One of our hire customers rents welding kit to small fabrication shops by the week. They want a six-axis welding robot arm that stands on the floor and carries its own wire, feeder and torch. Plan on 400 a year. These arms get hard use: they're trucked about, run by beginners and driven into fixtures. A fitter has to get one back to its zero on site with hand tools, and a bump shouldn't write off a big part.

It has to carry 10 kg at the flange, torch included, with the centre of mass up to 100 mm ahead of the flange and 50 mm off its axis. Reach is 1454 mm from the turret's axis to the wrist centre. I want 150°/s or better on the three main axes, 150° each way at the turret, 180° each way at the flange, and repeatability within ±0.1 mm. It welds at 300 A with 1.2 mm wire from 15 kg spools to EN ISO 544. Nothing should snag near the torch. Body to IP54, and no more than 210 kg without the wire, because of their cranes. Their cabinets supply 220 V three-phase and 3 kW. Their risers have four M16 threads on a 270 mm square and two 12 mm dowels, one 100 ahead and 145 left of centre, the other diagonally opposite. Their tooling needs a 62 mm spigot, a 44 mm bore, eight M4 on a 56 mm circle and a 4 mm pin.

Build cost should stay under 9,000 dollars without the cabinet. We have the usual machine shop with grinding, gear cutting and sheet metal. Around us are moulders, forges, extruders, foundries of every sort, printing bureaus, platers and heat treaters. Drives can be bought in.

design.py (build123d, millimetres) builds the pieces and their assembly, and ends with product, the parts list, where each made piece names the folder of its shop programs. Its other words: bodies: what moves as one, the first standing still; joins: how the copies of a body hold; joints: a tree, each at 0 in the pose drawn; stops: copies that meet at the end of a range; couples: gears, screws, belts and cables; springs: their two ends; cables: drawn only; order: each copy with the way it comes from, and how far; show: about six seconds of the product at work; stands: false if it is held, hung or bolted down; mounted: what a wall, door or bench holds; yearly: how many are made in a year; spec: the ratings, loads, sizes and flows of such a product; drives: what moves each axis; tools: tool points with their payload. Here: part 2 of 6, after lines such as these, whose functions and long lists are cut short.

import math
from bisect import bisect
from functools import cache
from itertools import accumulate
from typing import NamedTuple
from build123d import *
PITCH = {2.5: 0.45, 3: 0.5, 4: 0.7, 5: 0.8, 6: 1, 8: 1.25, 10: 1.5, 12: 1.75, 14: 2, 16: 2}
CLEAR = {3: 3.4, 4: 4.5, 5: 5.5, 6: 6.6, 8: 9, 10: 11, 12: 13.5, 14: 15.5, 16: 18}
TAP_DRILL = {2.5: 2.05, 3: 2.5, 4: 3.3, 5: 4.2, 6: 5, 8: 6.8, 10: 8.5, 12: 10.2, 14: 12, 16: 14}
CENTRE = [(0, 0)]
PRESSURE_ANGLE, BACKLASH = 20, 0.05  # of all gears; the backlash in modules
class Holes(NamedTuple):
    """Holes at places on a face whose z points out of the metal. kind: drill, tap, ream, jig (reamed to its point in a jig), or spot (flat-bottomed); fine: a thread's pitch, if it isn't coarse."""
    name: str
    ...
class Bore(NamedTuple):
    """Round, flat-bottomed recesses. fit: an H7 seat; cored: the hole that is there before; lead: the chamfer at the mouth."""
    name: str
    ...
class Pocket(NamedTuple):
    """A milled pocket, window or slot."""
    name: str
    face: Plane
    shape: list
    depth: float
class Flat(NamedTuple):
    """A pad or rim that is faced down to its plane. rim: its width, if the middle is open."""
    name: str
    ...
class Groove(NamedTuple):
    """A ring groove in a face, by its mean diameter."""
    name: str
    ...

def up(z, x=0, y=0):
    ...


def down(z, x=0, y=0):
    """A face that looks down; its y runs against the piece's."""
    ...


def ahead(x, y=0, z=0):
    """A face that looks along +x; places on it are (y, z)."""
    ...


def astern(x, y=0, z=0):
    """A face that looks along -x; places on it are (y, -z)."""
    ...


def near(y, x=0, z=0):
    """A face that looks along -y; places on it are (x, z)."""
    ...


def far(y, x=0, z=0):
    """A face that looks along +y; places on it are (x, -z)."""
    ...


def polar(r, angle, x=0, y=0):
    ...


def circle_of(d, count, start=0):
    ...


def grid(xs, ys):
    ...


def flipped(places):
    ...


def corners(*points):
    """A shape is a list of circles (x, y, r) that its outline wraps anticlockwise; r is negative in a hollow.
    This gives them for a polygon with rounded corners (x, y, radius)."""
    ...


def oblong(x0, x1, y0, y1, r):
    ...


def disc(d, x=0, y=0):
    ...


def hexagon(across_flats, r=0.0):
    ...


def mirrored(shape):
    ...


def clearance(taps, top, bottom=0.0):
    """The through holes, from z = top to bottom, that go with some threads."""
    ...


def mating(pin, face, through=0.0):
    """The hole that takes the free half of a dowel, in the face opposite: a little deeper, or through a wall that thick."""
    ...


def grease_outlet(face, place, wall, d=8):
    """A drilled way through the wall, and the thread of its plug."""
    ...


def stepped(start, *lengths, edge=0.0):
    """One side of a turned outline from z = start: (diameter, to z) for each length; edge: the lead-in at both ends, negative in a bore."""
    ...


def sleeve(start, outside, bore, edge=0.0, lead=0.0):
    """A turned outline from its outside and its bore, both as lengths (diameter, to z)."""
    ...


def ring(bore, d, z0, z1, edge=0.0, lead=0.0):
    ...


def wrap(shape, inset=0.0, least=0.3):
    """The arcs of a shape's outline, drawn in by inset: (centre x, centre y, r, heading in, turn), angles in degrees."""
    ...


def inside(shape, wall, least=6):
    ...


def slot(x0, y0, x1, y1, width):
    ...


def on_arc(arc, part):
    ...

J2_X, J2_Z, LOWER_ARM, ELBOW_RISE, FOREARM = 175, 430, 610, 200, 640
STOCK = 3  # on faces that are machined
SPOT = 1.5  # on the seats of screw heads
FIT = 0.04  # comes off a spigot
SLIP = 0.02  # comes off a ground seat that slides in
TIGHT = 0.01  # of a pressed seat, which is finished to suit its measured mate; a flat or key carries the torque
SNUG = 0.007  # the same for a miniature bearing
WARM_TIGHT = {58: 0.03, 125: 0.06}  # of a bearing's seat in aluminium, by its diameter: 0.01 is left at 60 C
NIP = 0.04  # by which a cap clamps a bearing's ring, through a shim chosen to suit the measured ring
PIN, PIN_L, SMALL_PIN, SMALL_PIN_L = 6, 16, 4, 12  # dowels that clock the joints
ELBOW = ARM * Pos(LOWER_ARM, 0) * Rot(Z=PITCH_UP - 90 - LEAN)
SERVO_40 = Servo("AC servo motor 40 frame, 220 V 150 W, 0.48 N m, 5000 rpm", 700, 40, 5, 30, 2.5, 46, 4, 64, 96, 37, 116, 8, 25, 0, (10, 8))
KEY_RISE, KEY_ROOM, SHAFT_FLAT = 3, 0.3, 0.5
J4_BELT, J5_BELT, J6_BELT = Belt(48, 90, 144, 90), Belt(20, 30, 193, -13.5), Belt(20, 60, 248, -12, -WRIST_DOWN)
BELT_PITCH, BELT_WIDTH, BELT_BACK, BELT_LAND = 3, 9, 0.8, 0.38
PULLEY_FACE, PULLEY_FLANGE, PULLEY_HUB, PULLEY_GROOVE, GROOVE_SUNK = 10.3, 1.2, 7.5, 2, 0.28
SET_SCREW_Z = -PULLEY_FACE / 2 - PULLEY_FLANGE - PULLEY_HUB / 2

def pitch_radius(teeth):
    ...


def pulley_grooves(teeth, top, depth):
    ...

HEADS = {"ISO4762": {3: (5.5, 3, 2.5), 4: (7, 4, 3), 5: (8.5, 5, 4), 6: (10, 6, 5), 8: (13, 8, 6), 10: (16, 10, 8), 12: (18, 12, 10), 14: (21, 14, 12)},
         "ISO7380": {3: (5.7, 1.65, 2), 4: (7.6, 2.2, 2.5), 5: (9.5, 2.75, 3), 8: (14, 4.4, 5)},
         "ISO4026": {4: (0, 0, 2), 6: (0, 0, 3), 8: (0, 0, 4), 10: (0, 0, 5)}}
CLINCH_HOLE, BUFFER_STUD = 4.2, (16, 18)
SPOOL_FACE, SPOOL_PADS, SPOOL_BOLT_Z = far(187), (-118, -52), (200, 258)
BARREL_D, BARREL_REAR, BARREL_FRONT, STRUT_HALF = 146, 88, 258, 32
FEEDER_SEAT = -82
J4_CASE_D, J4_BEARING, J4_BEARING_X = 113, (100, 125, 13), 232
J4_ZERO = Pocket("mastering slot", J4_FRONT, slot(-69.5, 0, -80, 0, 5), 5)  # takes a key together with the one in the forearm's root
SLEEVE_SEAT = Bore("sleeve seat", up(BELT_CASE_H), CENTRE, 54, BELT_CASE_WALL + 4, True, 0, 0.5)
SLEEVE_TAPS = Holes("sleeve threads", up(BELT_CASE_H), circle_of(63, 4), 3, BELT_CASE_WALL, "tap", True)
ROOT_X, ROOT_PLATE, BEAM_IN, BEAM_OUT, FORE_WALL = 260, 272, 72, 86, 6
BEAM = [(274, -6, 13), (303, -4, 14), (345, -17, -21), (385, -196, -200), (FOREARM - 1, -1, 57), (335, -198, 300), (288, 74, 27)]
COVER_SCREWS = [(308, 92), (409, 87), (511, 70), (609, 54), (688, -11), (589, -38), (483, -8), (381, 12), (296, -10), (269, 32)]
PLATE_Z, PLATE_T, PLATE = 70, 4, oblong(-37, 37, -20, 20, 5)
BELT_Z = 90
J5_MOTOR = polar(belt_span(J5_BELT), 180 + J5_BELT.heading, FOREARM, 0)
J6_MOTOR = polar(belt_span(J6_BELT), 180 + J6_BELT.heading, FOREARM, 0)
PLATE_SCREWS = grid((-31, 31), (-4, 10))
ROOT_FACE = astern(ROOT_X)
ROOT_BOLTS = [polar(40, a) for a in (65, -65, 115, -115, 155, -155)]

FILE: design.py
ROOT_FLAT = Flat("root face", ROOT_FACE, disc(BARREL_D + 2), STOCK + 1.5, 52)
ROOT_PILOT = Bore("roll shaft pilot", ROOT_FACE, CENTRE, J4_BEARING[0], 3, True, 52, 0.5)
ROOT_HOLES = Holes("root bolt holes", ROOT_FACE, ROOT_BOLTS, CLEAR[6], ROOT_PLATE - ROOT_X + 1, through=True)
ROOT_CABLE_HOLE = Holes("cable hole", ROOT_FACE, [(41, 0)], 14, 20)
ROOT_PIN = Holes("dowel hole", up(ROOT_X + ROOT_PILOT.depth), [polar(40, 135)], SMALL_PIN, SMALL_PIN_L / 2, "ream")
ROOT_PIN_HOLE = mating(ROOT_PIN, ROOT_FACE.offset(-ROOT_PILOT.depth), ROOT_PLATE - ROOT_X - ROOT_PILOT.depth)
ROOT_ZERO = J4_ZERO._replace(face=ROOT_FACE)
J5_BEARING = (45, 58, 7)
J5_PAD_D, J5_WALL_Z, J5_BUSH_D, J5_BUSH_Z, J5_ZERO_AT = 46, 78, 20, 68, (57.5, 10)
J5_SCREWS, J5_DOWELS = circle_of(38, 6), [(0, 19)]


def beam_side(side):
    """What is machined from the near (1) or the far (-1) side: the cover's seat and the motor plate's."""
    face, lay, (x, y) = (up, list, J5_MOTOR) if side > 0 else (down, flipped, J6_MOTOR)
    return (Flat("cover seat", face(side * BEAM_OUT), inside(BEAM if side > 0 else mirrored(BEAM), -2), STOCK, 20),
            Holes("cover threads", face(side * BEAM_OUT), lay(COVER_SCREWS), 4, 8, "tap"),
            Pocket("motor plate seat", face(side * (PLATE_Z + STOCK), x, y), oblong(-39, 39, -20.5, 20.5, 6.5), STOCK),
            Holes("motor plate threads", face(side * PLATE_Z, x, y), lay(PLATE_SCREWS), 4, 10, "tap"))


NEAR_BEAM, FAR_BEAM = beam_side(1), beam_side(-1)
J5_HEAD_SEAT = Bore("seat of the J5 screws", up(J5_WALL_Z + 4, FOREARM), CENTRE, 48, 4)
J5_ZERO = Holes("mastering hole", up(J5_WALL_Z + 4, FOREARM), [J5_ZERO_AT], SMALL_PIN, 10, "ream", True)
J5_SCREW_HOLES = Holes("J5 screw holes", up(J5_WALL_Z, FOREARM), J5_SCREWS, CLEAR[4], 10, through=True)
J5_DOWEL_HOLES = Holes("J5 dowel hole", up(J5_WALL_Z, FOREARM), J5_DOWELS, PIN - 2 * TIGHT, 10, "ream", True)  # undersize, to grip in aluminium when warm: the dowel's head only slides into the reducer
# The bearing's seat and the hole for the bush that centres the reducer's output are cut in line, from one side.
J5_BEARING_SEAT = Bore("J5 bearing seat", down(-J5_WALL_Z - 4, FOREARM), CENTRE, J5_BEARING[1] - WARM_TIGHT[J5_BEARING[1]], J5_BEARING[2], True, 0, 0.5)
J5_SHOULDER = Bore("shoulder of the J5 bearing", J5_BEARING_SEAT.face.offset(-J5_BEARING[2]), CENTRE, J5_BEARING[1] - 3, 3.5)
J5_OUTPUT_SEAT = Holes("seat of the J5 output", down(BEAM_IN - STOCK, FOREARM), CENTRE, J5_PAD_D + 2, STOCK, "spot")
J5_BUSH_HOLE = Holes("hole for the centring bush", down(BEAM_IN, FOREARM), CENTRE, J5_BUSH_D, J5_WALL_Z - BEAM_IN, "ream", True)

COVER_H, COVER_WALL, COVER_SEAT_Z = 24, 4, 6
COVER_ROWS = [(x, y0, y1, -COVER_H - 2 * STOCK, COVER_H, 3.6, -STOCK) for x, y0, y1 in [
    (262, -16, 95), (284, -17, 98), (308, -16, 99), (330, -3, 99), (356, 4, 99), (400, 5, 94), (440, -3, 88), (481, -14, 81), (561, -36, 69), (625, -55, 57), (695, -55, 53)]]
COVER_SCALLOPS = (90, 85, 82, 80, -10, -100, -100, -90, -90, 180)
COVER_LANDS = [[(313, -10, 4), (360, 6, 4), (337, 5, 5)], slot(592, -44, 622, -52, 8)]  # widen the rim inward where it overhangs the beam
COVER_RIM = Flat("rim", down(0), inside(mirrored(BEAM), -6), STOCK, 26)
COVER_HOLES = Holes("screw holes", down(0), flipped(COVER_SCREWS), CLEAR[4], COVER_SEAT_Z + SPOT, through=True)
COVER_SPOTS = Holes("screw seats", up(COVER_SEAT_Z + SPOT + 1), COVER_SCREWS, 8, SPOT + 1, "spot")

# ---------------------------------------------------------------- wrist: x along J6, z along J5
HEAD_REAR, HEAD_FRONT, CAP_FRONT, FLANGE_X = 50, 77, 88, 94
HEAD = oblong(-60, 60, -66, 60, 11)  # (y, z)
FLUTES, FLUTE_D = grid((-32, 32), (-69, 63)), 18  # set off the corner bosses
CUP_D, CUP_IN, CUP_SEAT, EAR_IN, EAR_OUT, EAR_R = 98, 22, 53, -26, -71, 26
J6_MODULE, J6_PINION, J6_WHEEL, BEVEL_PINION, BEVEL_WHEEL = 1, 17, 81, 16, 32
SIDE_SHAFT_Z = -J6_MODULE * (J6_PINION + J6_WHEEL) / 2
J6_BEARING, SIDE_BEARING, CROSS_BEARING = (60, 90, 13), (10, 19, 5), (8, 22, 7)
J6_NUT_X, J6_GEAR_X, J6_BEARING_X, SIDE_BEARINGS_X = 50, 55, 65, (22, 47)
J6_NUT_D, J6_REAR_SEAL, J6_SEAL_X, MOUTH_X = 64, (50, 65, 5), J6_NUT_X - 0.5, 41  # the torch cable enters the head at its mouth
ECCENTRIC_D, ECCENTRICITY, ECCENTRIC_END, SHIM_T = 24, 0.1, SIDE_BEARINGS_X[1] + SIDE_BEARING[2], 0.5
HEAD_FACE, SIDE_FRONT, SIDE_REAR = ahead(HEAD_FRONT), ahead(HEAD_FRONT, 0, SIDE_SHAFT_Z), astern(-EAR_R, 0, SIDE_SHAFT_Z)
HEAD_FLAT = Flat("front of the head", HEAD_FACE, inside(HEAD, -2), STOCK + 1)
HEAD_BORES = [Bore("J6 bearing seat", HEAD_FACE, CENTRE, J6_BEARING[1] - TIGHT, HEAD_FRONT - J6_BEARING_X, True, 76, 0.5),
              Bore("gear room", ahead(J6_BEARING_X), CENTRE, 85.5, J6_BEARING_X - J6_GEAR_X + 0.5, cored=76),
              Bore("nut room and rear seal seat", ahead(J6_GEAR_X - 0.5), CENTRE, J6_REAR_SEAL[1], J6_GEAR_X - J6_NUT_X + J6_REAR_SEAL[2], True, 42, 0.5),
              Bore("cable way", ahead(J6_SEAL_X - J6_REAR_SEAL[2]), CENTRE, 51, J6_SEAL_X - J6_REAR_SEAL[2] - MOUTH_X + 0.5, cored=42),
              Bore("pinion room", SIDE_FRONT, CENTRE, 21, HEAD_FRONT - ECCENTRIC_END + 1)]
HEAD_FLUTES = Bore("flutes", HEAD_FACE, FLUTES, FLUTE_D, HEAD_FRONT - HEAD_REAR + 0.5)
SIDE_SHAFT_HOLE = Holes("side shaft hole", ahead(ECCENTRIC_END - 1, 0, SIDE_SHAFT_Z), CENTRE, 20, ECCENTRIC_END - SIDE_BEARINGS_X[0] + STOCK, through=True)
CAP_TAPS = Holes("cap threads", HEAD_FACE, grid((-49, 49), (-55, 49)), 5, 12, "tap")
J6_ZERO = Holes("mastering hole", HEAD_FACE, [(0, 52)], SMALL_PIN, 8, "ream")  # a gauge spans it and the flange's pin hole
WRIST_ZERO = Holes("mastering hole", up(61), [J5_ZERO_AT], SMALL_PIN, 8, "ream")  # lines up with the forearm's when the wrist is straight
WRIST_OUTLET = grease_outlet(up(61), (60.5, -12), 22, 6)
BEVEL_BORES = [Bore("bevel room", SIDE_REAR.offset(2), CENTRE, 36, EAR_R + SIDE_BEARINGS_X[0] + 2, True, 0, 0.5),
               Bore("seat of the eccentric", astern(SIDE_BEARINGS_X[0], -ECCENTRICITY, SIDE_SHAFT_Z), CENTRE, ECCENTRIC_D, ECCENTRIC_END - SIDE_BEARINGS_X[0], True, 20, 0.5)]
CUP_BORES = [Bore("seat of the J5 reducer", up(CUP_SEAT + STOCK + 1), CENTRE, CUP_D + 1, STOCK + 1, cored=64), Bore("J5 reducer pilot", up(CUP_SEAT), CENTRE, 74, 26.5, True, 64, 0.5)]
CUP_TAPS = Holes("J5 reducer threads", up(CUP_SEAT), circle_of(84, 12), 3, 9, "tap")
EAR_FLAT = Flat("cartridge seat", down(EAR_OUT), oblong(-30, 56, -28, 28, 3), STOCK + 0.5)
CARTRIDGE_BORE = Bore("cartridge pilot", down(EAR_OUT), CENTRE, 28, 11, True, 0, 0.3)
CARTRIDGE_CIRCLE = 35
CARTRIDGE_TAPS = Holes("cartridge threads", down(EAR_OUT), [polar(CARTRIDGE_CIRCLE / 2, a) for a in (60, 120, 240, 300)], 3, 6.5, "tap")
# The service ports lie on the ear's top and bottom, which stand free between the cheeks of the fork.
EAR_TOP, EAR_BOTTOM, ECCENTRIC_WALL, TOMMY_X = far(EAR_R, 0, SIDE_SHAFT_Z), near(-EAR_R, 0, SIDE_SHAFT_Z), EAR_R - ECCENTRIC_D / 2 - ECCENTRICITY, 36
ECCENTRIC_TAP = Holes("locking screw thread", EAR_BOTTOM, [(42, 0)], 4, ECCENTRIC_WALL + 1, "tap", True)
TOMMY_PORT = Holes("port for the tommy bar", EAR_TOP, [(TOMMY_X, 0)], 16, ECCENTRIC_WALL + 4, "tap", True, 1.5)  # a 2 mm bar swings 26 degrees in it, more than from hole to hole
WRIST_INLET = Holes("grease inlet thread", EAR_TOP, [(-10, 0)], 8, 9, "tap", True)  # the grease crosses the bevel pair, the side bearings and the spur pair to the outlet
PORT_PLUG_L = 10

# J4 drive; z along the roll axis: a large-bore strain-wave reducer, turned through a belt
J4_RATIO, J4_FLANGE_Z, J4_INPUT_Z, J4_OUTPUT_Z, J4_BELT_Z = 50, 80, 73, 136, 66.5
J4_INPUT_D, J4_BORE, ROLL_TUBE, J4_SEAL = 68, 55, 66, (100, 125, 12)
J4_INPUT_TAPS = Holes("pulley threads", down(J4_INPUT_Z), circle_of(61.5, 6), 3, 9, "tap")
J4_OUTPUT_TAPS = Holes("roll shaft threads", up(J4_OUTPUT_Z), circle_of(82, 4), 6, 12, "tap")
ROLL_REAR_PIN = Holes("dowel hole", down(J4_OUTPUT_Z), [polar(41, -45)], SMALL_PIN - TIGHT, SMALL_PIN_L / 2, "ream")  # undersize, to grip in aluminium: its dowel is pressed in on the bench, and only slides into the reducer
J4_OUTPUT_PIN = mating(ROLL_REAR_PIN, up(J4_OUTPUT_Z))._replace(d=SMALL_PIN)
J4_PULLEY_Z, J4_PULLEY_D = 60, 2 * (pitch_radius(J4_BELT.large) - BELT_LAND)
J4_PULLEY_BLANK = sleeve(J4_PULLEY_Z, [(90, J4_INPUT_Z), (74, J4_INPUT_Z + 4)], [(J4_BORE, J4_INPUT_Z), (J4_INPUT_D, J4_INPUT_Z + 4)], lead=0.5)
J4_PULLEY_GROOVES = pulley_grooves(J4_BELT.large, 0, J4_INPUT_Z - J4_PULLEY_Z)._replace(face=down(J4_PULLEY_Z))
J4_PULLEY_HOLES = Holes("screw holes", down(J4_PULLEY_Z), J4_INPUT_TAPS.at, CLEAR[3], J4_INPUT_Z - J4_PULLEY_Z, through=True)
ROLL_FLANGE_Z, ROLL_BOSS_Z, ROLL_END = 146, 226, ROOT_X + 3
ROLL_SHAFT = sleeve(J4_OUTPUT_Z - 2.5, [(ROLL_TUBE - FIT, J4_OUTPUT_Z), (96, ROLL_FLANGE_Z), (ROLL_TUBE, ROLL_BOSS_Z), (106, J4_BEARING_X), (J4_BEARING[0] + TIGHT, ROOT_X - 1),
                                        (J4_BEARING[0] - FIT, ROLL_END)], [(J4_BORE + 1, ROLL_END)], 0.5, 0.8)
ROLL_REAR_HOLES = Holes("screw holes", down(J4_OUTPUT_Z), J4_OUTPUT_TAPS.at, CLEAR[6], ROLL_FLANGE_Z - J4_OUTPUT_Z, through=True)
ROLL_ACCESS = Holes("driver and cable holes", up(ROLL_END), J4_OUTPUT_TAPS.at, 12, ROLL_END - ROLL_BOSS_Z, through=True)
LEAD_BUNDLE = 10.2  # over the four wrist leads, which a sleeve grips in one of these holes
COIL_R, COIL_TURNS, COIL_Z, COIL_PITCH = 47, 3, 168, 13  # their slack: J4 winds it down to a radius of 40 and opens it to 57
ROLL_TAPS = Holes("forearm threads", up(ROLL_END), ROOT_BOLTS, 6, 14, "tap")
SLEEVE_FLANGE = 3
GUIDE_SLEEVE = sleeve(-100, [(SLEEVE_SEAT.d - 0.1, 0), (70, SLEEVE_FLANGE)], [(50, SLEEVE_FLANGE)], 0.5, 0.8)
GUIDE_SLEEVE_HOLES = clearance(SLEEVE_TAPS, SLEEVE_FLANGE)

# J5 and J6 drives
PLATE_TAPS = Holes("motor threads", up(PLATE_T), circle_of(SERVO_40.bolt_circle, 4, 45), 4, PLATE_T, "tap", True)
J5_RATIO, J5_FLANGE_Z, J5_SHAFT = 81, CUP_SEAT + 8, 8
J5_OUTPUT_TAPS = Holes("output threads", up(BEAM_IN), J5_SCREWS, 4, 7.5, "tap")
# The wrist leaves the fork when shaft and dowel are drawn by their threads, the bush by its collar, and the cartridge with its bearing by two jacking screws.
J5_BUSH_TIGHT = 0.05  # in the aluminium cheek, so that it holds when warm
J5_BUSH = sleeve(J5_BUSH_Z, [(J5_BUSH_D - SLIP, BEAM_IN), (J5_BUSH_D + J5_BUSH_TIGHT, J5_WALL_Z + 2), (26, J5_WALL_Z + 4.5)], [(15, J5_WALL_Z + 4.5)], 0.4, 0.3)
J5_OUTPUT_PIN = Holes("dowel hole", up(BEAM_IN), J5_DOWELS, PIN, PIN_L / 2, "ream")
DOWEL_PULL_TAP = Holes("pull thread", down(0), CENTRE, 3, 5, "tap")
J5_SHAFT_Z, J5_SHAFT_END = 54, BELT_Z - SET_SCREW_Z + PULLEY_HUB / 2
J5_INPUT_SHAFT = sleeve(J5_SHAFT_Z, [(J5_SHAFT - SLIP, BEAM_IN), (J5_SHAFT - TIGHT, J5_SHAFT_END)], [(0, J5_SHAFT_END)], 0.4)
J5_SHAFT_FLATS = [Flat(name, ahead(J5_SHAFT / 2 - deep), oblong(-5, 5, z0, z1, 0), deep)
                  for name, z0, z1, deep in (("hub flat", J5_SHAFT_Z - 3, BEAM_IN, SHAFT_FLAT + SLIP), ("pulley flat", J5_SHAFT_END - 8, J5_SHAFT_END + 3, SHAFT_FLAT))]
J5_SHAFT_TAP = Holes("pull thread", up(J5_SHAFT_END), CENTRE, 4, 8, "tap")
CARTRIDGE_L, CARTRIDGE_SEAT, CROSS_BEARINGS_Z, J5_BEARING_Z = 12, 7, (-1, 10.5), 4  # from the face of the wrist's ear, outward
CROSS_SEAL, CROSS_SEAL_Z, NOSE_OUTSIDE, PULLEY_RECESS = (12, CROSS_BEARING[1], 7), CROSS_BEARINGS_Z[1] + CROSS_BEARING[2], 28, 30  # the cartridge's nose carries bearing and seal inside the J6 pulley
CARTRIDGE_END = CROSS_SEAL_Z + CROSS_SEAL[2]
CARTRIDGE = sleeve(-2, [(CARTRIDGE_BORE.d - SLIP, 0), (J5_BEARING[0] - SLIP, CARTRIDGE_L), (NOSE_OUTSIDE, CARTRIDGE_END)],
                   [(CROSS_BEARING[1] - SNUG, CROSS_BEARINGS_Z[0] + CROSS_BEARING[2]), (19, CROSS_BEARINGS_Z[1]), (CROSS_BEARING[1] - SNUG, CARTRIDGE_END)], 0.4, 0.3)
JACKING_TAPS = Holes("jacking threads", up(CARTRIDGE_L), circle_of(CARTRIDGE_CIRCLE, 2, 90), 4, CARTRIDGE_L, "tap", True)
CARTRIDGE_SPOTS = Holes("screw seats", up(CARTRIDGE_L), CARTRIDGE_TAPS.at, 6, CARTRIDGE_L - CARTRIDGE_SEAT, "spot")
CARTRIDGE_HOLES = clearance(CARTRIDGE_TAPS, CARTRIDGE_SEAT)
CROSS_PULLEY_Z, PINION_BORE, WHEEL_BORE, BEVEL_FACE = BELT_Z + EAR_OUT, 6, 8, 5
CROSS_END = CROSS_PULLEY_Z - SET_SCREW_Z + PULLEY_HUB / 2
CROSS_TRACK_END = CROSS_END - PULLEY_HUB  # the seal's track is the shoulder of both bearing and pulley
CROSS_SHAFT = [(0, -9), *stepped(-9, (PINION_BORE + TIGHT, CROSS_BEARINGS_Z[0]), (CROSS_BEARING[0] + SNUG, CROSS_SEAL_Z), (CROSS_SEAL[0], CROSS_TRACK_END), edge=0.4),
               *stepped(CROSS_TRACK_END, (CROSS_BEARING[0] - TIGHT, CROSS_END - 0.4)), (CROSS_BEARING[0] / 2 - 0.4, CROSS_END), (0, CROSS_END)]
CROSS_FLATS = [Flat("pinion flat", ahead(PINION_BORE / 2 - SHAFT_FLAT), oblong(-5, 5, -12, CROSS_BEARINGS_Z[0], 0), SHAFT_FLAT),
               Flat("pulley flat", ahead(CROSS_BEARING[0] / 2 - SHAFT_FLAT), oblong(-5, 5, CROSS_END - 7, CROSS_END + 3, 0), SHAFT_FLAT)]
J6_GEAR_W = 8
SIDE_REAR_X, SIDE_END = 10, J6_GEAR_X + J6_GEAR_W + 0.5
SIDE_JOURNALS = [(0, SIDE_REAR_X), (WHEEL_BORE / 2 - 0.4, SIDE_REAR_X),
                 *stepped(SIDE_REAR_X + 0.4, (WHEEL_BORE + TIGHT, SIDE_BEARINGS_X[0]), (SIDE_BEARING[0] + TIGHT, SIDE_BEARINGS_X[1] + SIDE_BEARING[2]), (12.5, J6_GEAR_X))]
SIDE_FLAT_CUT = Flat("wheel flat", ahead(WHEEL_BORE / 2 - SHAFT_FLAT), oblong(-5, 5, 7, SIDE_BEARINGS_X[0], 0), SHAFT_FLAT)
# The side shaft runs in an eccentric sleeve, which is turned until the spur pair has no more than its set backlash, and locked; a shim behind each bevel gear does the same for that pair.
ECCENTRIC_BORES = [(SIDE_BEARING[1] - SNUG, SIDE_BEARINGS_X[0] + SIDE_BEARING[2]), (16.5, SIDE_BEARINGS_X[1]), (SIDE_BEARING[1] - SNUG, ECCENTRIC_END)]
TOMMY_HOLES = [Holes("tommy hole", Plane((*polar(ECCENTRIC_D / 2, a), TOMMY_X), (0, 0, 1), (*polar(1, a), 0)), CENTRE, 2, 4.5, through=True) for a in (22.5 * k for k in range(16))]
J6_GEAR_SEAT, J6_SHOULDER, J6_FRONT_SEAL, J6_KEY = 54, 68, (62, 80, 7), (4, 4, 8)
J6_GEAR = sleeve(J6_GEAR_X, [(J6_MODULE * (J6_WHEEL + 2), J6_GEAR_X + J6_GEAR_W), (J6_SHOULDER, J6_BEARING_X)], [(J6_GEAR_SEAT, J6_BEARING_X)], lead=0.4)
J6_KEY_X, J6_KEY_Z = J6_GEAR_SEAT / 2 - 2.5, (J6_GEAR_X + J6_BEARING_X) / 2 + 0.5
J6_KEYWAY_TO = J6_GEAR_SEAT / 2 + 1.8
J6_KEYWAY = Pocket("keyway", ahead(J6_GEAR_SEAT / 2 + 0.1, 0, J6_KEY_Z), slot(0, -2, 0, 2, J6_KEY[0]), 2.6)
# A ring nut, drawn to 80 N m, clamps the gear and the bearing's inner ring against the flange's collar with 8 kN.
J6_THREAD, J6_THREAD_PITCH, J6_THREAD_END, J6_RELIEF_END = 52, 1, J6_GEAR_X - 0.8, J6_GEAR_X + 0.7
FLANGE_NUT = ring(J6_THREAD, J6_NUT_D, J6_NUT_X, J6_GEAR_X, 0.3, 0.2)
FLANGE_NUT_HOLES = Holes("spanner holes", down(J6_NUT_X), circle_of((J6_THREAD + J6_NUT_D) / 2, 4), 3, 3)
FLANGE_BORE, FLANGE_D, FLANGE_CIRCLE = 44, 62, 56
FLANGE_REAR, COLLAR_X = J6_SEAL_X - J6_REAR_SEAL[2] + 0.5, J6_BEARING_X + J6_BEARING[2]
TOOL_FLANGE = sleeve(FLANGE_REAR, [(J6_REAR_SEAL[0], J6_NUT_X), (J6_THREAD, J6_THREAD_END), (J6_THREAD - 1.6, J6_RELIEF_END), (J6_GEAR_SEAT + TIGHT, J6_BEARING_X + 0.3),
                                   (J6_BEARING[0] + TIGHT, COLLAR_X), (J6_SHOULDER, COLLAR_X + 2.5), (FLANGE_D, FLANGE_X)], [(FLANGE_BORE, FLANGE_X)], 0.4, 0.5)
FLANGE_TAPS = Holes("tool threads", up(FLANGE_X), circle_of(FLANGE_CIRCLE, 8, 22.5), 4, 9, "tap")
FLANGE_PIN = Holes("pin hole", up(FLANGE_X), [(FLANGE_CIRCLE / 2, 0)], 4, 8, "ream")
CAP_T, CAP_SEAT = CAP_FRONT - HEAD_FRONT, 5.5
CAP_BORES = [Bore("seal seat", up(CAP_T), CENTRE, J6_FRONT_SEAL[1], J6_FRONT_SEAL[2], True, 0, 0.5), Bore("shaft way", up(CAP_T - J6_FRONT_SEAL[2]), CENTRE, 74, CAP_T - J6_FRONT_SEAL[2])]
CAP_PILOT = Bore("bearing pilot", down(0), CENTRE, J6_BEARING[1], COLLAR_X + SHIM_T - HEAD_FRONT - NIP, True, 74, 0.3)
CAP_SHIM = (80, J6_BEARING[1] - 0.2, SHIM_T)
CAP_SPOTS = Holes("screw seats", up(CAP_T), CAP_TAPS.at, 9.5, CAP_T - CAP_SEAT, "spot")
CAP_HOLES = clearance(CAP_TAPS, CAP_SEAT)
CAP_ZERO = Holes("way for the mastering pin", up(CAP_T), J6_ZERO.at, 5, CAP_T, through=True)
CAP_FLUTES = Bore("flutes", up(CAP_T), FLUTES, FLUTE_D, CAP_T + 0.4)

# ---------------------------------------------------------------- torch: z along J6, x away from the bracket
# The current runs inside: cable end, the sensor's core, the neck's conductor, diffuser, tip. Sheath, liner, sleeve and nozzle insulator keep it from all that can be touched.
MOUNT_D, MOUNT_Z, MOUNT_END, MOUNT_FLAT_X = 68, 108, 127, -31
TORCH_PIN, TORCH_PIN_L, NECK_PIN_L = 3, 8, 6  # dowels clock every piece from the flange to the neck
INSULATOR = sleeve(FLANGE_X - 3, [(MOUNT_D, MOUNT_Z)], [(FLANGE_D + 0.06, FLANGE_X), (FLANGE_BORE, MOUNT_Z)], 0.5, 0.5)
INSULATOR_SPOTS = Holes("screw seats", up(MOUNT_Z), FLANGE_TAPS.at[::2], 7.5, 9, "spot")  # 5 mm of air over the heads
INSULATOR_HOLES = Holes("screw holes", up(MOUNT_Z - INSULATOR_SPOTS.depth), FLANGE_TAPS.at[::2], CLEAR[4], MOUNT_Z - INSULATOR_SPOTS.depth - FLANGE_X, through=True)
INSULATOR_TAPS = Holes("mount threads", up(MOUNT_Z), circle_of(FLANGE_CIRCLE, 4, 45), 4, 8.5, "tap")  # blind, on a floor of laminate
INSULATOR_PIN = Holes("pin hole", up(MOUNT_Z), FLANGE_PIN.at, 4, MOUNT_Z - FLANGE_X, "ream", True)
MOUNT_PIN = Holes("dowel hole", up(MOUNT_Z), [(-FLANGE_CIRCLE / 2, 0)], SMALL_PIN, SMALL_PIN_L / 2, "ream")
MOUNT = sleeve(MOUNT_Z - 3, [(FLANGE_BORE - FIT, MOUNT_Z), (MOUNT_D, MOUNT_END)], [(32, MOUNT_END)], 0.8, 0.8)
MOUNT_SPOTS = Holes("screw seats", up(MOUNT_END), INSULATOR_TAPS.at, 7.5, 10, "spot")
MOUNT_HOLES = clearance(INSULATOR_TAPS, MOUNT_END - MOUNT_SPOTS.depth, MOUNT_Z)
MOUNT_PIN_HOLE = Holes("dowel hole", up(MOUNT_END), [(0, -FLANGE_CIRCLE / 2)], SMALL_PIN, MOUNT_END - MOUNT_Z, "ream", True)
MOUNT_FLAT = Flat("bracket seat", astern(MOUNT_FLAT_X), oblong(-15, 15, -MOUNT_END - 1, 1 - MOUNT_Z, 0), MOUNT_D / 2 + MOUNT_FLAT_X)
BRACKET_W, BRACKET_SCREWS_Z, BRACKET_PINS_Z, BRACKET_PINS_Y, SENSOR_Z, SENSOR_FLAT_X = 22, (116, 204), (123.5, 197), (-7, 7), 193, -22
MOUNT_TAPS = Holes("bracket threads", MOUNT_FLAT.face, grid((-5.25, 5.25), (-BRACKET_SCREWS_Z[0],)), 5, 9.5, "tap")
SENSOR_TAPS = Holes("bracket threads", astern(SENSOR_FLAT_X), grid((-5.25, 5.25), (-BRACKET_SCREWS_Z[1],)), 5, 8.5, "tap")
MOUNT_PINS, SENSOR_PINS = (Holes("dowel holes", taps.face, grid(BRACKET_PINS_Y, (-z,)), TORCH_PIN, TORCH_PIN_L / 2 + 0.5, "ream") for taps, z in zip((MOUNT_TAPS, SENSOR_TAPS), BRACKET_PINS_Z))
TORCH_BRACKET = corners((MOUNT_Z + 1, MOUNT_FLAT_X, 1), (MOUNT_Z + 1, -36, 1), (116, -42, 3), (195, -43, 4), (216, SENSOR_FLAT_X, 1), (193, SENSOR_FLAT_X, 1), (187, MOUNT_FLAT_X, 5))  # in the wrist's frame
BRACKET_SEATS = [near(x - 6, z, BRACKET_W / 2) for x, z in zip((MOUNT_FLAT_X, SENSOR_FLAT_X - 1), BRACKET_SCREWS_Z)]
BRACKET_SPOTS = [Holes("screw seats", seat.offset(deep), grid((0,), (-5.25, 5.25)), 9, deep, "spot") for seat, deep in zip(BRACKET_SEATS, (6, 14))]
BRACKET_HOLES = [Holes("screw holes", seat, spots.at, CLEAR[5], deep, through=True) for seat, spots, deep in zip(BRACKET_SEATS, BRACKET_SPOTS, (6, 7))]
BRACKET_PINS = [Holes("dowel holes", far(x, z, BRACKET_W / 2), grid((0,), BRACKET_PINS_Y), TORCH_PIN - TIGHT, TORCH_PIN_L / 2, "ream") for x, z in zip((MOUNT_FLAT_X, SENSOR_FLAT_X), BRACKET_PINS_Z)]  # undersize, to grip a round and a diamond pin each
# A sleeve covers the cable's end and the sensor's lead; the bracket stands in its slot, and with its screw out it slides forward.
TORCH_SLEEVE_D, TORCH_SLEEVE_SEAT, TORCH_SLEEVE_SCREW_Z = 73, 36, 118
TORCH_SLEEVE = ring(MOUNT_D + 0.2, TORCH_SLEEVE_D, 111, 220, 0.5, 0.5)
TORCH_SLEEVE_SLOT = Pocket("slot for the bracket", astern(-TORCH_SLEEVE_D / 2 - 1), oblong(-BRACKET_W / 2 - 0.5, BRACKET_W / 2 + 0.5, -212, -100, 4), 12)
TORCH_SLEEVE_SPOT = Holes("screw seat", ahead(TORCH_SLEEVE_SEAT + 1, 0, TORCH_SLEEVE_SCREW_Z), CENTRE, 9, 1, "spot")
TORCH_SLEEVE_HOLE = Holes("screw hole", ahead(TORCH_SLEEVE_SEAT, 0, TORCH_SLEEVE_SCREW_Z), CENTRE, CLEAR[4], TORCH_SLEEVE_SEAT - MOUNT_D / 2, through=True)
TORCH_SLEEVE_TAP = Holes("sleeve thread", ahead(MOUNT_D / 2, 0, TORCH_SLEEVE_SCREW_Z), CENTRE, 4, 8, "tap")
NUT_Z, NUT_SHOULDER, NUT_END, NUT_THREAD, NUT_THREAD_END, NUT_FLATS, SENSOR_END, BODY_END, NOSE_END, CLAMP_END = 243, 274, 278, 36, 262, 41, 259, 312, 323, 342
NUT_OUTSIDE, NUT_BORE = [(40, NUT_Z + 4), (46, NUT_END - 4), (40, NUT_END)], [(NUT_THREAD - 1.5, NUT_SHOULDER), (31.3, NUT_END)]
COUPLING_NUT = sleeve(NUT_Z, NUT_OUTSIDE, [(NUT_THREAD, NUT_THREAD_END), *NUT_BORE], 0.5, 0.5)  # a union nut: it draws the body's collar onto the sensor
NECK_D, NECK_Z, NECK_CORNER, NECK_BEND, NECK_R, NECK_TIP, NOZZLE_L = 15, 297, 368, 23, 60, 72, 74
SLEEVE_D, CONDUCTOR_D, NECK_BORE, CONDUCTOR_Z, SLEEVE_Z = 12, 10, 6.8, 243, 253  # inside the neck
LINER_D, CORE_D, CABLE_STUD, NOZZLE_THREAD, NOZZLE_SEAT = 20, 16, 12, 13, (2, 12)
NECK_RING, NECK_CORD = 8.5, 1.5  # gas seal
NECK_RING_FLOOR = CONDUCTOR_Z - 0.8 * NECK_CORD
NOSE_D, NECK_PIN_Z = 19, (BODY_END + NOSE_END) / 2
TORCH_BODY = sleeve(SENSOR_END - 2.5, [(LINER_D - FIT, SENSOR_END), (NUT_THREAD - 1.8, NUT_SHOULDER), (31, NECK_Z), (28, 303), (24, 306), (28, BODY_END), (NOSE_D - FIT, NOSE_END)],
                    [(SLEEVE_D + 0.2, NECK_Z), (NECK_D + FIT, NOSE_END)], 0.5)
BODY_PIN = Holes("dowel hole", down(SENSOR_END), [(13.5, 0)], TORCH_PIN - TIGHT, TORCH_PIN_L / 2, "ream")  # undersize, to grip its diamond pin
SENSOR_END_PIN = mating(BODY_PIN, up(SENSOR_END))._replace(d=TORCH_PIN)
NECK_PIN, NOSE_PIN = (Holes("hole for the neck's pin", far(d / 2, 0, NECK_PIN_Z), CENTRE, TORCH_PIN, 2.5, "ream", True) for d in (NECK_D, NOSE_D))
CLAMP_L, CLAMP_SLIT, CLAMP_HALF = CLAMP_END - BODY_END, 1.5, 6
NECK_CLAMP = [(0, 0, 12), (-13.5, CLAMP_HALF + 4.2, -4.2), (-19, CLAMP_HALF - 2, 2), (-19, 2 - CLAMP_HALF, 2), (-13.5, -CLAMP_HALF - 4.2, -4.2)]
NECK_CLAMP_BORE = Holes("neck seat", down(0), CENTRE, NECK_D, CLAMP_L, "ream", True)
NECK_CLAMP_SEAT = Bore("nose seat", down(0), CENTRE, NOSE_D, NOSE_END - BODY_END + 0.5, True, NECK_D, 0.3)
NECK_CLAMP_PIN = Holes("hole for the neck's pin", far(NECK_CLAMP[0][2], 0, NECK_PIN_Z - BODY_END), CENTRE, TORCH_PIN, 3, "ream", True)
NECK_CLAMP_TAPS = Holes("clamp threads", near(CLAMP_SLIT / 2), grid((-17,), (16, 25)), 3, CLAMP_HALF - CLAMP_SLIT / 2, "tap", True)
NECK_CLAMP_HOLES = Holes("screw holes", near(-CLAMP_HALF), NECK_CLAMP_TAPS.at, CLEAR[3], CLAMP_HALF - CLAMP_SLIT / 2, through=True)
NECK_TANGENT = NECK_R * math.tan(math.radians(NECK_BEND / 2))
NECK_END = Pos(0, 0, NECK_CORNER) * Rot(Y=-NECK_BEND) * Pos(0, 0, NECK_TIP)
NECK_TAP = Holes("diffuser thread", Plane(NECK_END), CENTRE, 8, 12, "tap", True)

# ---------------------------------------------------------------- wire feeder, in the elbow's frame
CASE_REAR, CASE_FRONT, CASE_FLOOR, CASE_TOP, CASE_HALF, CASE_T, LIP_TOP = -234, -28, 113, 278, 69, 2, 129
CASE_MIDDLE, HOOD_HALF = (CASE_REAR + CASE_FRONT) / 2, (CASE_FRONT - CASE_REAR) / 2
FEEDER = ELBOW * Pos(CASE_MIDDLE, 0)  # the hoods are drawn about the middle of the case
LOUVRE_L, LOUVRE_W, LOUVRE_H, LOUVRES = 63, 9, 4.5, grid((-60, 60), (147, 166, 185, 232, 251))
HINGES_X, HINGE_SCREWS, HINGE_RISE, DOOR_LIP = (-62, 62), grid((-8, 8), (-13, 13)), 8, 2 * CASE_T - CASE_HALF  # the door lies outside its lip
HOOD_HOLES = Holes("holes at the lip", up(CASE_HALF - CASE_T), grid((-76, 76), (123,)), CLINCH_HOLE, CASE_T, through=True)
HINGE_HOLES = Holes("holes for the hinges' nuts", far(CASE_TOP), [(x + dx, dy) for x in HINGES_X for dx, dy in HINGE_SCREWS if dy < 0], CLINCH_HOLE, CASE_T, through=True)
TIE_ROD_AT, TIE_ROD_L = (CASE_TOP - 17, 40), CASE_FRONT - CASE_REAR - 2 * CASE_T  # joins the end walls under the fixed hood
TIE_ROD, TIE_ROD_TAPS = ring(0, 10, 0, TIE_ROD_L, 0.5), [Holes("end thread", face, CENTRE, 4, 12, "tap") for face in (down(0), up(TIE_ROD_L))]
FEEDER_BOLTS, FEEDER_PAD_T, BUSH_D, BUSH_FLANGE = (-216, -98), 8, 14, 3
FEEDER_PAD = oblong(-232, -72, -34, 34, 4)
FEEDER_PAD_HOLES = Holes("holes in the edge", near(-34), grid((-191, -130), (FEEDER_PAD_T / 2,)), 4, 10)
RELIEF_L, RELIEF_STUD, OUTLET_STUD, STUD_L = 96, 16, 12, 21
GUIDE_D, GUIDE_GAP, WALL_BUSH_FLANGE, DRIVE_FOOT = 24, 5, 2, 27  # the live drive keeps that far from the end walls, and stands on its foot
BOOT_L, BOOT_TURN = 32, 45  # the terminal's boot points down and across, and ends 85 mm short of the lower arm's plane
GAS_AT, TERMINAL_AT, CONTROL_AT, LEADS_AT, LEADS_HOLE = (141, -35), (150, -30), (226, -42), (-50, -46), 20  # across the case
VALVE_FOOT, VALVE_TAPS = oblong(0, 39, -6, 6, 2), Holes("foot threads", down(0), grid((17, 33), (0,)), 4, 5, "tap", True)
BRACKET_T, GUSSET_Z, FLANGE_END = 5, 32, -32
BRACKET_TOP = CASE_FLOOR - FEEDER_PAD_T
GUSSET_TOP, GUSSET_FRONT = BRACKET_TOP - 2 * BRACKET_T, FEEDER_SEAT - 2 * BRACKET_T
GUSSET = corners((-249, GUSSET_TOP, 0), (-249, 72, 3), (-147, 57, 170), (-103, -42, 3), (GUSSET_FRONT, -42, 0), (GUSSET_FRONT, 44, 0), (-101, 48, 3), (-101, 72, 4), (-69, 84, 3), (-69, GUSSET_TOP, 0))
DRIVE_TAPS = Holes("foot threads", near(CASE_FLOOR + CASE_T), [(x, 0) for x in FEEDER_BOLTS], 10, 18, "tap")

# ---------------------------------------------------------------- spool: z along its spindle, away from the bracket
SPOOL_X, SPOOL_Z, MAST_X, MAST_TOP, MAST_FLANGE = -231, 342, (-384, -285), 526, 100
MAST = near(SPOOL_FACE.origin.Y + BRACKET_T).location
SPOOL = far(SPOOL_FACE.origin.Y + BRACKET_T, SPOOL_X, SPOOL_Z).location
MAST_RADIUS = 8
MAST_BEND = MAST_TOP - BRACKET_T - MAST_RADIUS
SPOOL_BRACKET = corners((MAST_X[0], MAST_BEND, 0), (MAST_X[0], 422, 3), (-137, 184, 8), (-33, 184, 8), (-33, 276, 8), (-92, 276, 8), (MAST_X[1], 467, 3), (MAST_X[1], MAST_BEND, 0))
SPINDLE_FLANGE, SPINDLE_D, SPOOL_START, SPOOL_W, SPOOL_D, SPOOL_BORE, HUB_THREAD = 15, 20, 23, 100, 300, 52, 48  # spindle and hub
SPOOL_END = SPOOL_START + SPOOL_W
RELIEF_AT = (-346, SPOOL_START + SPOOL_W / 2)  # over the middle of the wire pack
HUB_END, DRAG_Z, SPRING_L, WASHER_T = SPOOL_END + 14, 94, 25, 3
SPRING_D, SPRING_WIRE, SPRING_FREE = 30, 2.5, 36
SPRING_END = DRAG_Z + WASHER_T + SPRING_L
LOCK_NUT, LOCK_NUT_H, LOCK_COLLAR = (12, 18, 10.8), 14.4, (16.9, 14.4)  # ISO 7040: the nylon insert keeps the drag as it is set
GUARD_Z, GUARD_T, GUARD_D, GUARD_H = SPRING_END + 2 * WASHER_T + LOCK_NUT_H, 2.2, 356, 36  # its skirt ends clear of the wire
GUARD_SIDE = [(0, 0), (152, 0, 12), (158, -GUARD_H), (GUARD_D / 2, -GUARD_H)]  # its inner face
GUARD_HOLE = Holes("spindle hole", up(GUARD_T), CENTRE, 13, GUARD_T, through=True)
SPINDLE_L, SPINDLE_THREAD, SPINDLE_STUD = 166, 45, 12
SPINDLE = sleeve(0.5, [(12, 0.5 + SPINDLE_STUD), (9.5, SPINDLE_FLANGE), (SPINDLE_D, 117), (9.5, SPINDLE_L - SPINDLE_THREAD), (12, SPINDLE_L)], [(0, SPINDLE_L)], 0.8)
SPINDLE_FLATS = [Flat("spanner flat", face, oblong(-9, 9, -6, 6, 0), 1.5) for face in (ahead(8.5, 0, 40), astern(-8.5, 0, 40))]
SPINDLE_TAPS = Holes("bracket threads", down(0), circle_of(77, 3, 45), 8, SPINDLE_FLANGE, "tap", True)
SPINDLE_DISC = ring(0, 95, 0, SPINDLE_FLANGE, 0.5)
SPINDLE_SEAT = Holes("spindle thread", up(SPINDLE_FLANGE), CENTRE, 12, SPINDLE_FLANGE, "tap", True)
HUB_D = 50.2
SPOOL_HUB = sleeve(SPINDLE_FLANGE, [(100, SPOOL_START), (HUB_D, SPOOL_END - 6), (HUB_THREAD - 3, SPOOL_END - 2), (HUB_THREAD, HUB_END)], [(SPINDLE_D + 0.2, DRAG_Z), (38, HUB_END)], 0.8, 0.5)
DRIVE_PIN_AT, DRIVE_PIN_TIGHT, DRIVE_PIN_DEPTH = [(44.5, 0)], 0.1, 7  # it enters the spool's driving hole, EN ISO 544
HUB_PIN = Holes("drive pin hole", up(SPOOL_START), DRIVE_PIN_AT, PIN - DRIVE_PIN_TIGHT, SPOOL_START - SPINDLE_FLANGE, through=True)
SPOOL_DRIVE_HOLE = Holes("driving hole", down(SPOOL_START), DRIVE_PIN_AT, 10, 15, "spot")
HUB_NUT = ring(HUB_THREAD, 72, SPOOL_END, HUB_END - 2, 1, 0.5)
HUB_NUT_HOLES = Holes("spanner holes", up(HUB_END - 2), circle_of(61, 4), 6, 6)


# ---------------------------------------------------------------- modelling helpers
def outline(shape, inset=0.0, z=0.0):
    arcs, edges = wrap(shape, inset), []
    if len(arcs) == 1:
        return Wire.make_circle(arcs[0][2], up(z, *arcs[0][:2]))
    for arc, after in zip(arcs, arcs[1:] + arcs[:1]):
        if arc[2]:
            edges.append(Edge.make_three_point_arc(*((*on_arc(arc, part), z) for part in (0, 0.5, 1))))
        edges.append(Edge.make_line((*on_arc(arc, 1), z), (*on_arc(after, 0), z)))
    return Wire(edges)


def sketch(shape, face=Plane.XY, inset=0.0):
    return face * Face(outline(shape, inset))


def flank(shape, profile, face=Plane.XY):
    """A solid whose side follows a profile (inset, z, corner radius) all round the shape: draft, edge radii and root fillets in one."""
    points, side = [Vector(-profile[0][0], 0, profile[0][1])], []
    for (i0, z0, *_), (i1, z1, *r), (i2, z2, *_) in zip(profile, profile[1:], profile[2:]):
        corner, a, b = Vector(-i1, 0, z1), Vector(i0 - i1, 0, z1 - z0).normalized(), Vector(i1 - i2, 0, z2 - z1).normalized()
        half, r = math.radians(a.get_angle(b)) / 2, r[0] if r else 0
        start, end = corner - a * r * math.tan(half), corner + b * r * math.tan(half)
        if (start - points[-1]).length > 1e-6:
            side.append(Edge.make_line(points[-1], start))
        if r:
            side.append(Edge.make_three_point_arc(start, corner + (b - a).normalized() * r * (1 / math.cos(half) - 1), end))
        points.append(end)
    if (Vector(-profile[-1][0], 0, profile[-1][1]) - points[-1]).length > 1e-6:
        side.append(Edge.make_line(points[-1], (-profile[-1][0], 0, profile[-1][1])))
    arcs, faces = wrap(shape), [Face(outline(shape, *end[:2])) for end in (profile[0], profile[-1])]
    for arc, after in zip(arcs, arcs[1:] + arcs[:1]):
        start, end, axis = on_arc(arc, 0), on_arc(arc, 1), Axis((*arc[:2], 0), (0, 0, math.copysign(1, arc[4])))
        for edge in side:
            faces.append(Face.revolve(Pos(*start) * Rot(Z=arc[3] - 90) * edge, abs(arc[4]), axis))
            if len(arcs) > 1:
                faces.append(Face.extrude(Pos(*end) * Rot(Z=arc[3] + arc[4] - 90) * edge, Vector(on_arc(after, 0)) - Vector(end)))
    return face * Solid(Shell(faces)).fix()


def block(shape, z0, z1, edge=0.0, root=0.0, draft=1.0, face=Plane.XY):
    """A cast boss or hollow that narrows from z0 to z1 by its draft, with a radius at its far edge and a fillet at its root."""
    way, lean = math.copysign(1, z1 - z0), abs(z1 - z0) * math.tan(math.radians(draft))
    foot = [(-root, z0 - way), (-root, z0 + 0.1 * way), (0, z0 + 0.2 * way, root * 0.98)] if root else [(0, z0)]
    return flank(shape, foot + ([(lean, z1, edge), (lean + edge, z1)] if edge else [(lean, z1)]), face)


def parted(shape, z0, mid, z1, edge=0.0, draft=1.0, face=Plane.XY):
    """A cast body that narrows both ways from the parting at mid."""
    low, high = (abs(z - mid) * math.tan(math.radians(draft)) for z in (z0, z1))
    side = [(low + edge, z0), (low, z0, edge), (0, mid), (high, z1, edge), (high + edge, z1)]
    return flank(shape, side if edge else side[1:-1], face)


def wedge(x0, x1, y0, y1, half, face=Plane.XY):
    """The room of a box that has its draft both ways from the parting; what is cut to it has that draft."""
    return parted(oblong(x0, x1, y0, y1, 0.5 + half / 50), -half, 0, half, face=face)


def scallop(x, y, heading, z0, z1):
    """A cast recess for a screw's head, open to the side."""
    return block(slot(x, y, *polar(14, heading, x, y), 11.5), z1, z0 + SPOT, edge=0.8)


def turned(profile):
    """The sketch of a turned outline (radius, z)."""
    return Face(Wire.make_polygon([(r, 0, z) for r, z in profile]))


def spun(profile, face=Plane.XY):
    return face * Solid.revolve(turned(profile), 360, Axis.Z)


def prism(shape, z0, z1, face=Plane.XY):
    return Solid.extrude(face * Face(outline(shape, z=z0)), face.z_dir * (z1 - z0))


def rod(d, z0, z1, face=Plane.XY):
    return prism(disc(d), z0, z1, face)


def stack(sections, wall=0.0):
    """A smooth solid through level circles (z, x, y, radius)."""
    return Solid.make_loft([Wire.make_circle(r - wall, Plane((x, y, z), (-1, 0, 0), (0, 0, 1))) for z, x, y, r in sections])


def crate(x0, x1, y0, y1, z0, z1):
    return Solid.make_box(x1 - x0, y1 - y0, z1 - z0, up(z0, x0, y0))


def section(x, y0, y1, z0, z1, n, mid, slope, side):
    """The outline across X at x: y0 to y1 wide at height mid, z0 to z1 high. n: 2 an ellipse, 3 full, 6 nearly square; (above, below) if they differ. Both halves lean in from mid by slope, the draft."""
    y, half, edges = (y0 + y1) / 2, (y1 - y0) / 2, []
    for high, power in zip((z1 - mid, z0 - mid), n if isinstance(n, tuple) else (n, n)):
        if abs(high) < 1e-6:
            edges.append(Edge.make_line((x, y1, mid), (x, y0, mid)))
            continue
        lean = min(slope * abs(high), 0.6 * half)
        turns = [k * math.pi / 400 for k in range(401)]
        rise = [abs(math.sin(t)) ** (2 / power) if 0 < k < 400 else 0 for k, t in enumerate(turns)]
        fine = [Vector(x, y + (half - lean * r) * math.copysign(abs(math.cos(t)) ** (2 / power), math.cos(t)), mid + high * r) for t, r in zip(turns, rise)]
        run = [0, *accumulate((b - a).length for a, b in zip(fine, fine[1:]))]
        spots = [(bisect(run, s := run[-1] * k / 12) - 1, s) for k in range(1, 12)]
        points = [fine[0], *(fine[i] + (fine[i + 1] - fine[i]) * ((s - run[i]) / (run[i + 1] - run[i])) for i, s in spots), fine[-1]]
        ways = [Vector(0, -lean, way * high).normalized() * (run[-1] / 12) for way in (1, -1)]
        edges.append(Edge.make_spline(points, ways, parameters=list(range(13)), scale=False))
    return Wire([edges[side < 0], Edge.make_line((x, y0, mid), (x, y1, mid))] if side else edges)


def rounded(s, depth, how):
    """Rows that close the end s over depth: a "dome", a barrel about "y" or "z" (which narrows at its tip, for draft), or "flat" with an edge of that radius."""
    x, y0, y1, z0, z1, n, mid = s
    y, out = (y0 + y1) / 2, []
    for f in (0.12, 0.2, 0.3, 0.4, 0.5, 0.6, 0.7, 0.8, 0.87, 0.93, 0.97, 0.99, 1):
        fy, fz = {"dome": (f, f), "y": (1, f), "z": (f, 1 - (1 - f) ** 4 * 1.3), "flat": (1, 1)}[how]
        edge = abs(depth) * (1 - f) * (how == "flat")
        out.append((x + depth * (1 - math.sqrt(1 - f * f)), y + (y0 - y) * fy + edge, y + (y1 - y) * fy - edge, mid + (z0 - mid) * fz + edge, mid + (z1 - mid) * fz - edge, n, mid))
    return out


def even(rows):
    """Rows at even steps, on curves that pass through the given ones and never overshoot them: a loft through uneven sections bulges."""
    flat = [(*r[:5], *(r[5] if isinstance(r[5], tuple) else (r[5], r[5])), r[6]) for r in rows]
    steps = [math.hypot(b[0] - a[0], max(abs(v - u) for u, v in zip(a[1:5], b[1:5]))) for a, b in zip(flat, flat[1:])]
    rates = [[(v - u) / h for u, v in zip(a, b)] for a, b, h in zip(flat, flat[1:], steps)]
    slopes = [rates[0], *([2 * p * q / (p + q) if p * q > 0 else 0 for p, q in zip(a, b)] for a, b in zip(rates, rates[1:])), rates[-1]]
    out, count = [], min(max(round(sum(steps) / 15), 20), 40)
    for i in range(count):
        s, k = i * sum(steps) / (count - 1), 0
        while k < len(steps) - 1 and s > steps[k]:
            s, k = s - steps[k], k + 1
        t, h = s / steps[k], steps[k]
        r = [(1 + 2 * t) * (1 - t) ** 2 * a + t * (1 - t) ** 2 * h * p + t * t * (3 - 2 * t) * b + t * t * (t - 1) * h * q for a, b, p, q in zip(flat[k], flat[k + 1], slopes[k], slopes[k + 1])]
        out.append((*r[:5], (r[5], r[6]), r[7]))
    return out


def laid(rows, wall, start, end, past):
    rows = [(*r[:5], r[5] if len(r) > 5 else 2.5, r[6] if len(r) > 6 else (r[3] + r[4]) / 2) for r in rows]
    if wall:
        slope = lambda k, i: (rows[min(k + 1, len(rows) - 1)][i] - rows[max(k - 1, 0)][i]) / (rows[min(k + 1, len(rows) - 1)][0] - rows[max(k - 1, 0)][0])
        rows = [(r[0], *(r[i] + wall * math.hypot(1, slope(k, i)) * (1 if i % 2 else -1) for i in range(1, 5)), *r[5:]) for k, r in enumerate(rows)]
    for way, how in ((1, start), (-1, end)):
        first, rest = (rows[0], rows[1:]) if way > 0 else (rows[-1], rows[-2::-1])
        first = (first[0] + way * (wall if how else -past * bool(wall)), *first[1:])
        rows = ((rounded(first, way * max(how[0] - wall, 1), how[1]) if how else [first]) + rest)[::way]
    return even(rows)


def body(rows, wall=0.0, start=None, end=None, side=0, past=1.0, draft=1.5, at=Plane.XY):
    """A smooth solid along X through rows (x, y0, y1, z0, z1, n, mid); n and mid may be left off; mid = z0 (a flat bottom) is for solid bodies with square or dome ends only.
    start, end: (depth, "dome", "y", "z" or "flat") closes that end inside the first or last x, round or with an edge radius, and the next row lies further in than depth; None cuts it square and leaves it open.
    With wall: the room inside, which runs past an open end. side: 1 or -1 gives only what lies above or below mid; a room then reaches 1 past it, so that a half shell is the one less the other. at: where X, Y and Z lie."""
    rows = [(*r[:6], r[6] - side * bool(wall)) for r in laid(rows, wall, start, end, past)]
    near = [(rows[max(k - 1, 0)], rows[min(k + 1, len(rows) - 1)]) for k in range(len(rows))]
    steep = [min(math.hypot(1, max(abs(b[1] - a[1]), abs(b[2] - a[2])) / (b[0] - a[0])), 4) for a, b in near]
    return Solid.make_loft([at * section(*r, math.tan(math.radians(draft)) * s, side) for r, s in zip(rows, steep)])


def drilled_depth(holes):
    return holes.depth + (0 if holes.through else {"drill": 0, "jig": 0, "spot": 0, "ream": 2, "tap": 3 * PITCH.get(holes.d, 1)}[holes.kind])


def cutters(feature):
    face = feature.face
    if isinstance(feature, Flat):
        return [Solid.extrude(sketch(feature.shape, face), face.z_dir * (feature.stock + 1))]
    if isinstance(feature, Pocket):
        return [Solid.extrude(sketch(feature.shape, face), face.z_dir * -feature.depth)]
    r, depth = feature.d / 2, feature.depth
    if isinstance(feature, Groove):
        return [spun([(r + a * feature.width / 2, z) for a, z in ((-1, 0), (1, 0), (1, -depth), (-1, -depth))], face)]
    if isinstance(feature, Bore):
        side = [(r + feature.lead, 0), (r, -feature.lead)] if feature.lead else [(r, 0)]
        side += [(r, -depth), (0, -depth)]
    elif feature.through or feature.kind == "spot":
        side = [(r, 0), (r, -depth), (0, -depth)]
    else:
        core, deep = {"drill": r, "jig": r, "ream": r - 0.1, "tap": TAP_DRILL.get(feature.d, 0) / 2}[feature.kind], drilled_depth(feature)
        side = [(r, 0), (r, -depth), *([(core, -depth), (core, -deep)] if core < r else []), (0, -deep - core * math.tan(math.radians(20)))]
    tool = spun([(0, 0), *side])
    return [face.location * Pos(*place) * tool for place in feature.at]


def tooth_side(m, teeth, backlash):
    """Radius and half angle of an involute tooth at its root, where the involute starts, in the middle and at its tip."""
    pitch, base = m * teeth / 2, m * teeth / 2 * math.cos(math.radians(PRESSURE_ANGLE))
    involute = lambda r: math.tan(a := math.acos(min(base / r, 1))) - a
    root, tip = pitch - 1.25 * m, pitch + m
    start = max(base, root + 0.2 * m)
    return [(r, math.degrees((math.pi * m / 2 - backlash) / 2 / pitch + involute(pitch) - involute(r))) for r in (root, start, (start + tip) / 2, tip)]


def gear(m, teeth, z=0.0, backlash=BACKLASH):
    """The sketch of a spur gear, with a tooth on +x."""
    side, edges = tooth_side(m, teeth, backlash * m), []
    for k in range(teeth):
        rise, fall = ([(*polar(r, 360 * k / teeth + way * a), z) for r, a in side] for way in (-1, 1))
        gap = [(*polar(side[0][0], a), z) for a in (360 * (k + 0.5) / teeth, 360 * (k + 1) / teeth - side[0][1])]
        edges += [Edge.make_line(*rise[:2]), Edge.make_three_point_arc(*rise[1:]), Edge.make_line(rise[-1], fall[-1]),
                  Edge.make_three_point_arc(*fall[:0:-1]), Edge.make_line(fall[1], fall[0]), Edge.make_three_point_arc(fall[0], *gap)]
    return Face(Wire(edges))


def machine(*features):
    """Takes faces, pockets, bores and holes out of the part that is being built."""
    add([cutter for feature in features for cutter in cutters(feature)], mode=Mode.SUBTRACT)


# ---------------------------------------------------------------- standard parts
@cache
def make_screw(standard, d, length):
    head, high, key = HEADS[standard][d]
    tip = [(0, -length), (0.4 * d, -length), (d / 2, 0.1 * d - length), (d / 2, 0)]
    top = {"ISO4762": [(head / 2, 0), (head / 2, 0.9 * high), (0.44 * head, high)], "ISO4026": [],
           "ISO7380": [(head / 2, 0), (head / 2, 0.15 * high), (0.43 * head, 0.5 * high), (0.33 * head, 0.82 * high), (0.22 * head, high)]}[standard]
    with BuildPart() as screw:
        revolve(turned(tip + top + [(0, high)]), Axis.Z)
        extrude(sketch(hexagon(key), up(high)), amount=-0.55 * (high or min(d, length)), mode=Mode.SUBTRACT)
    return screw.part
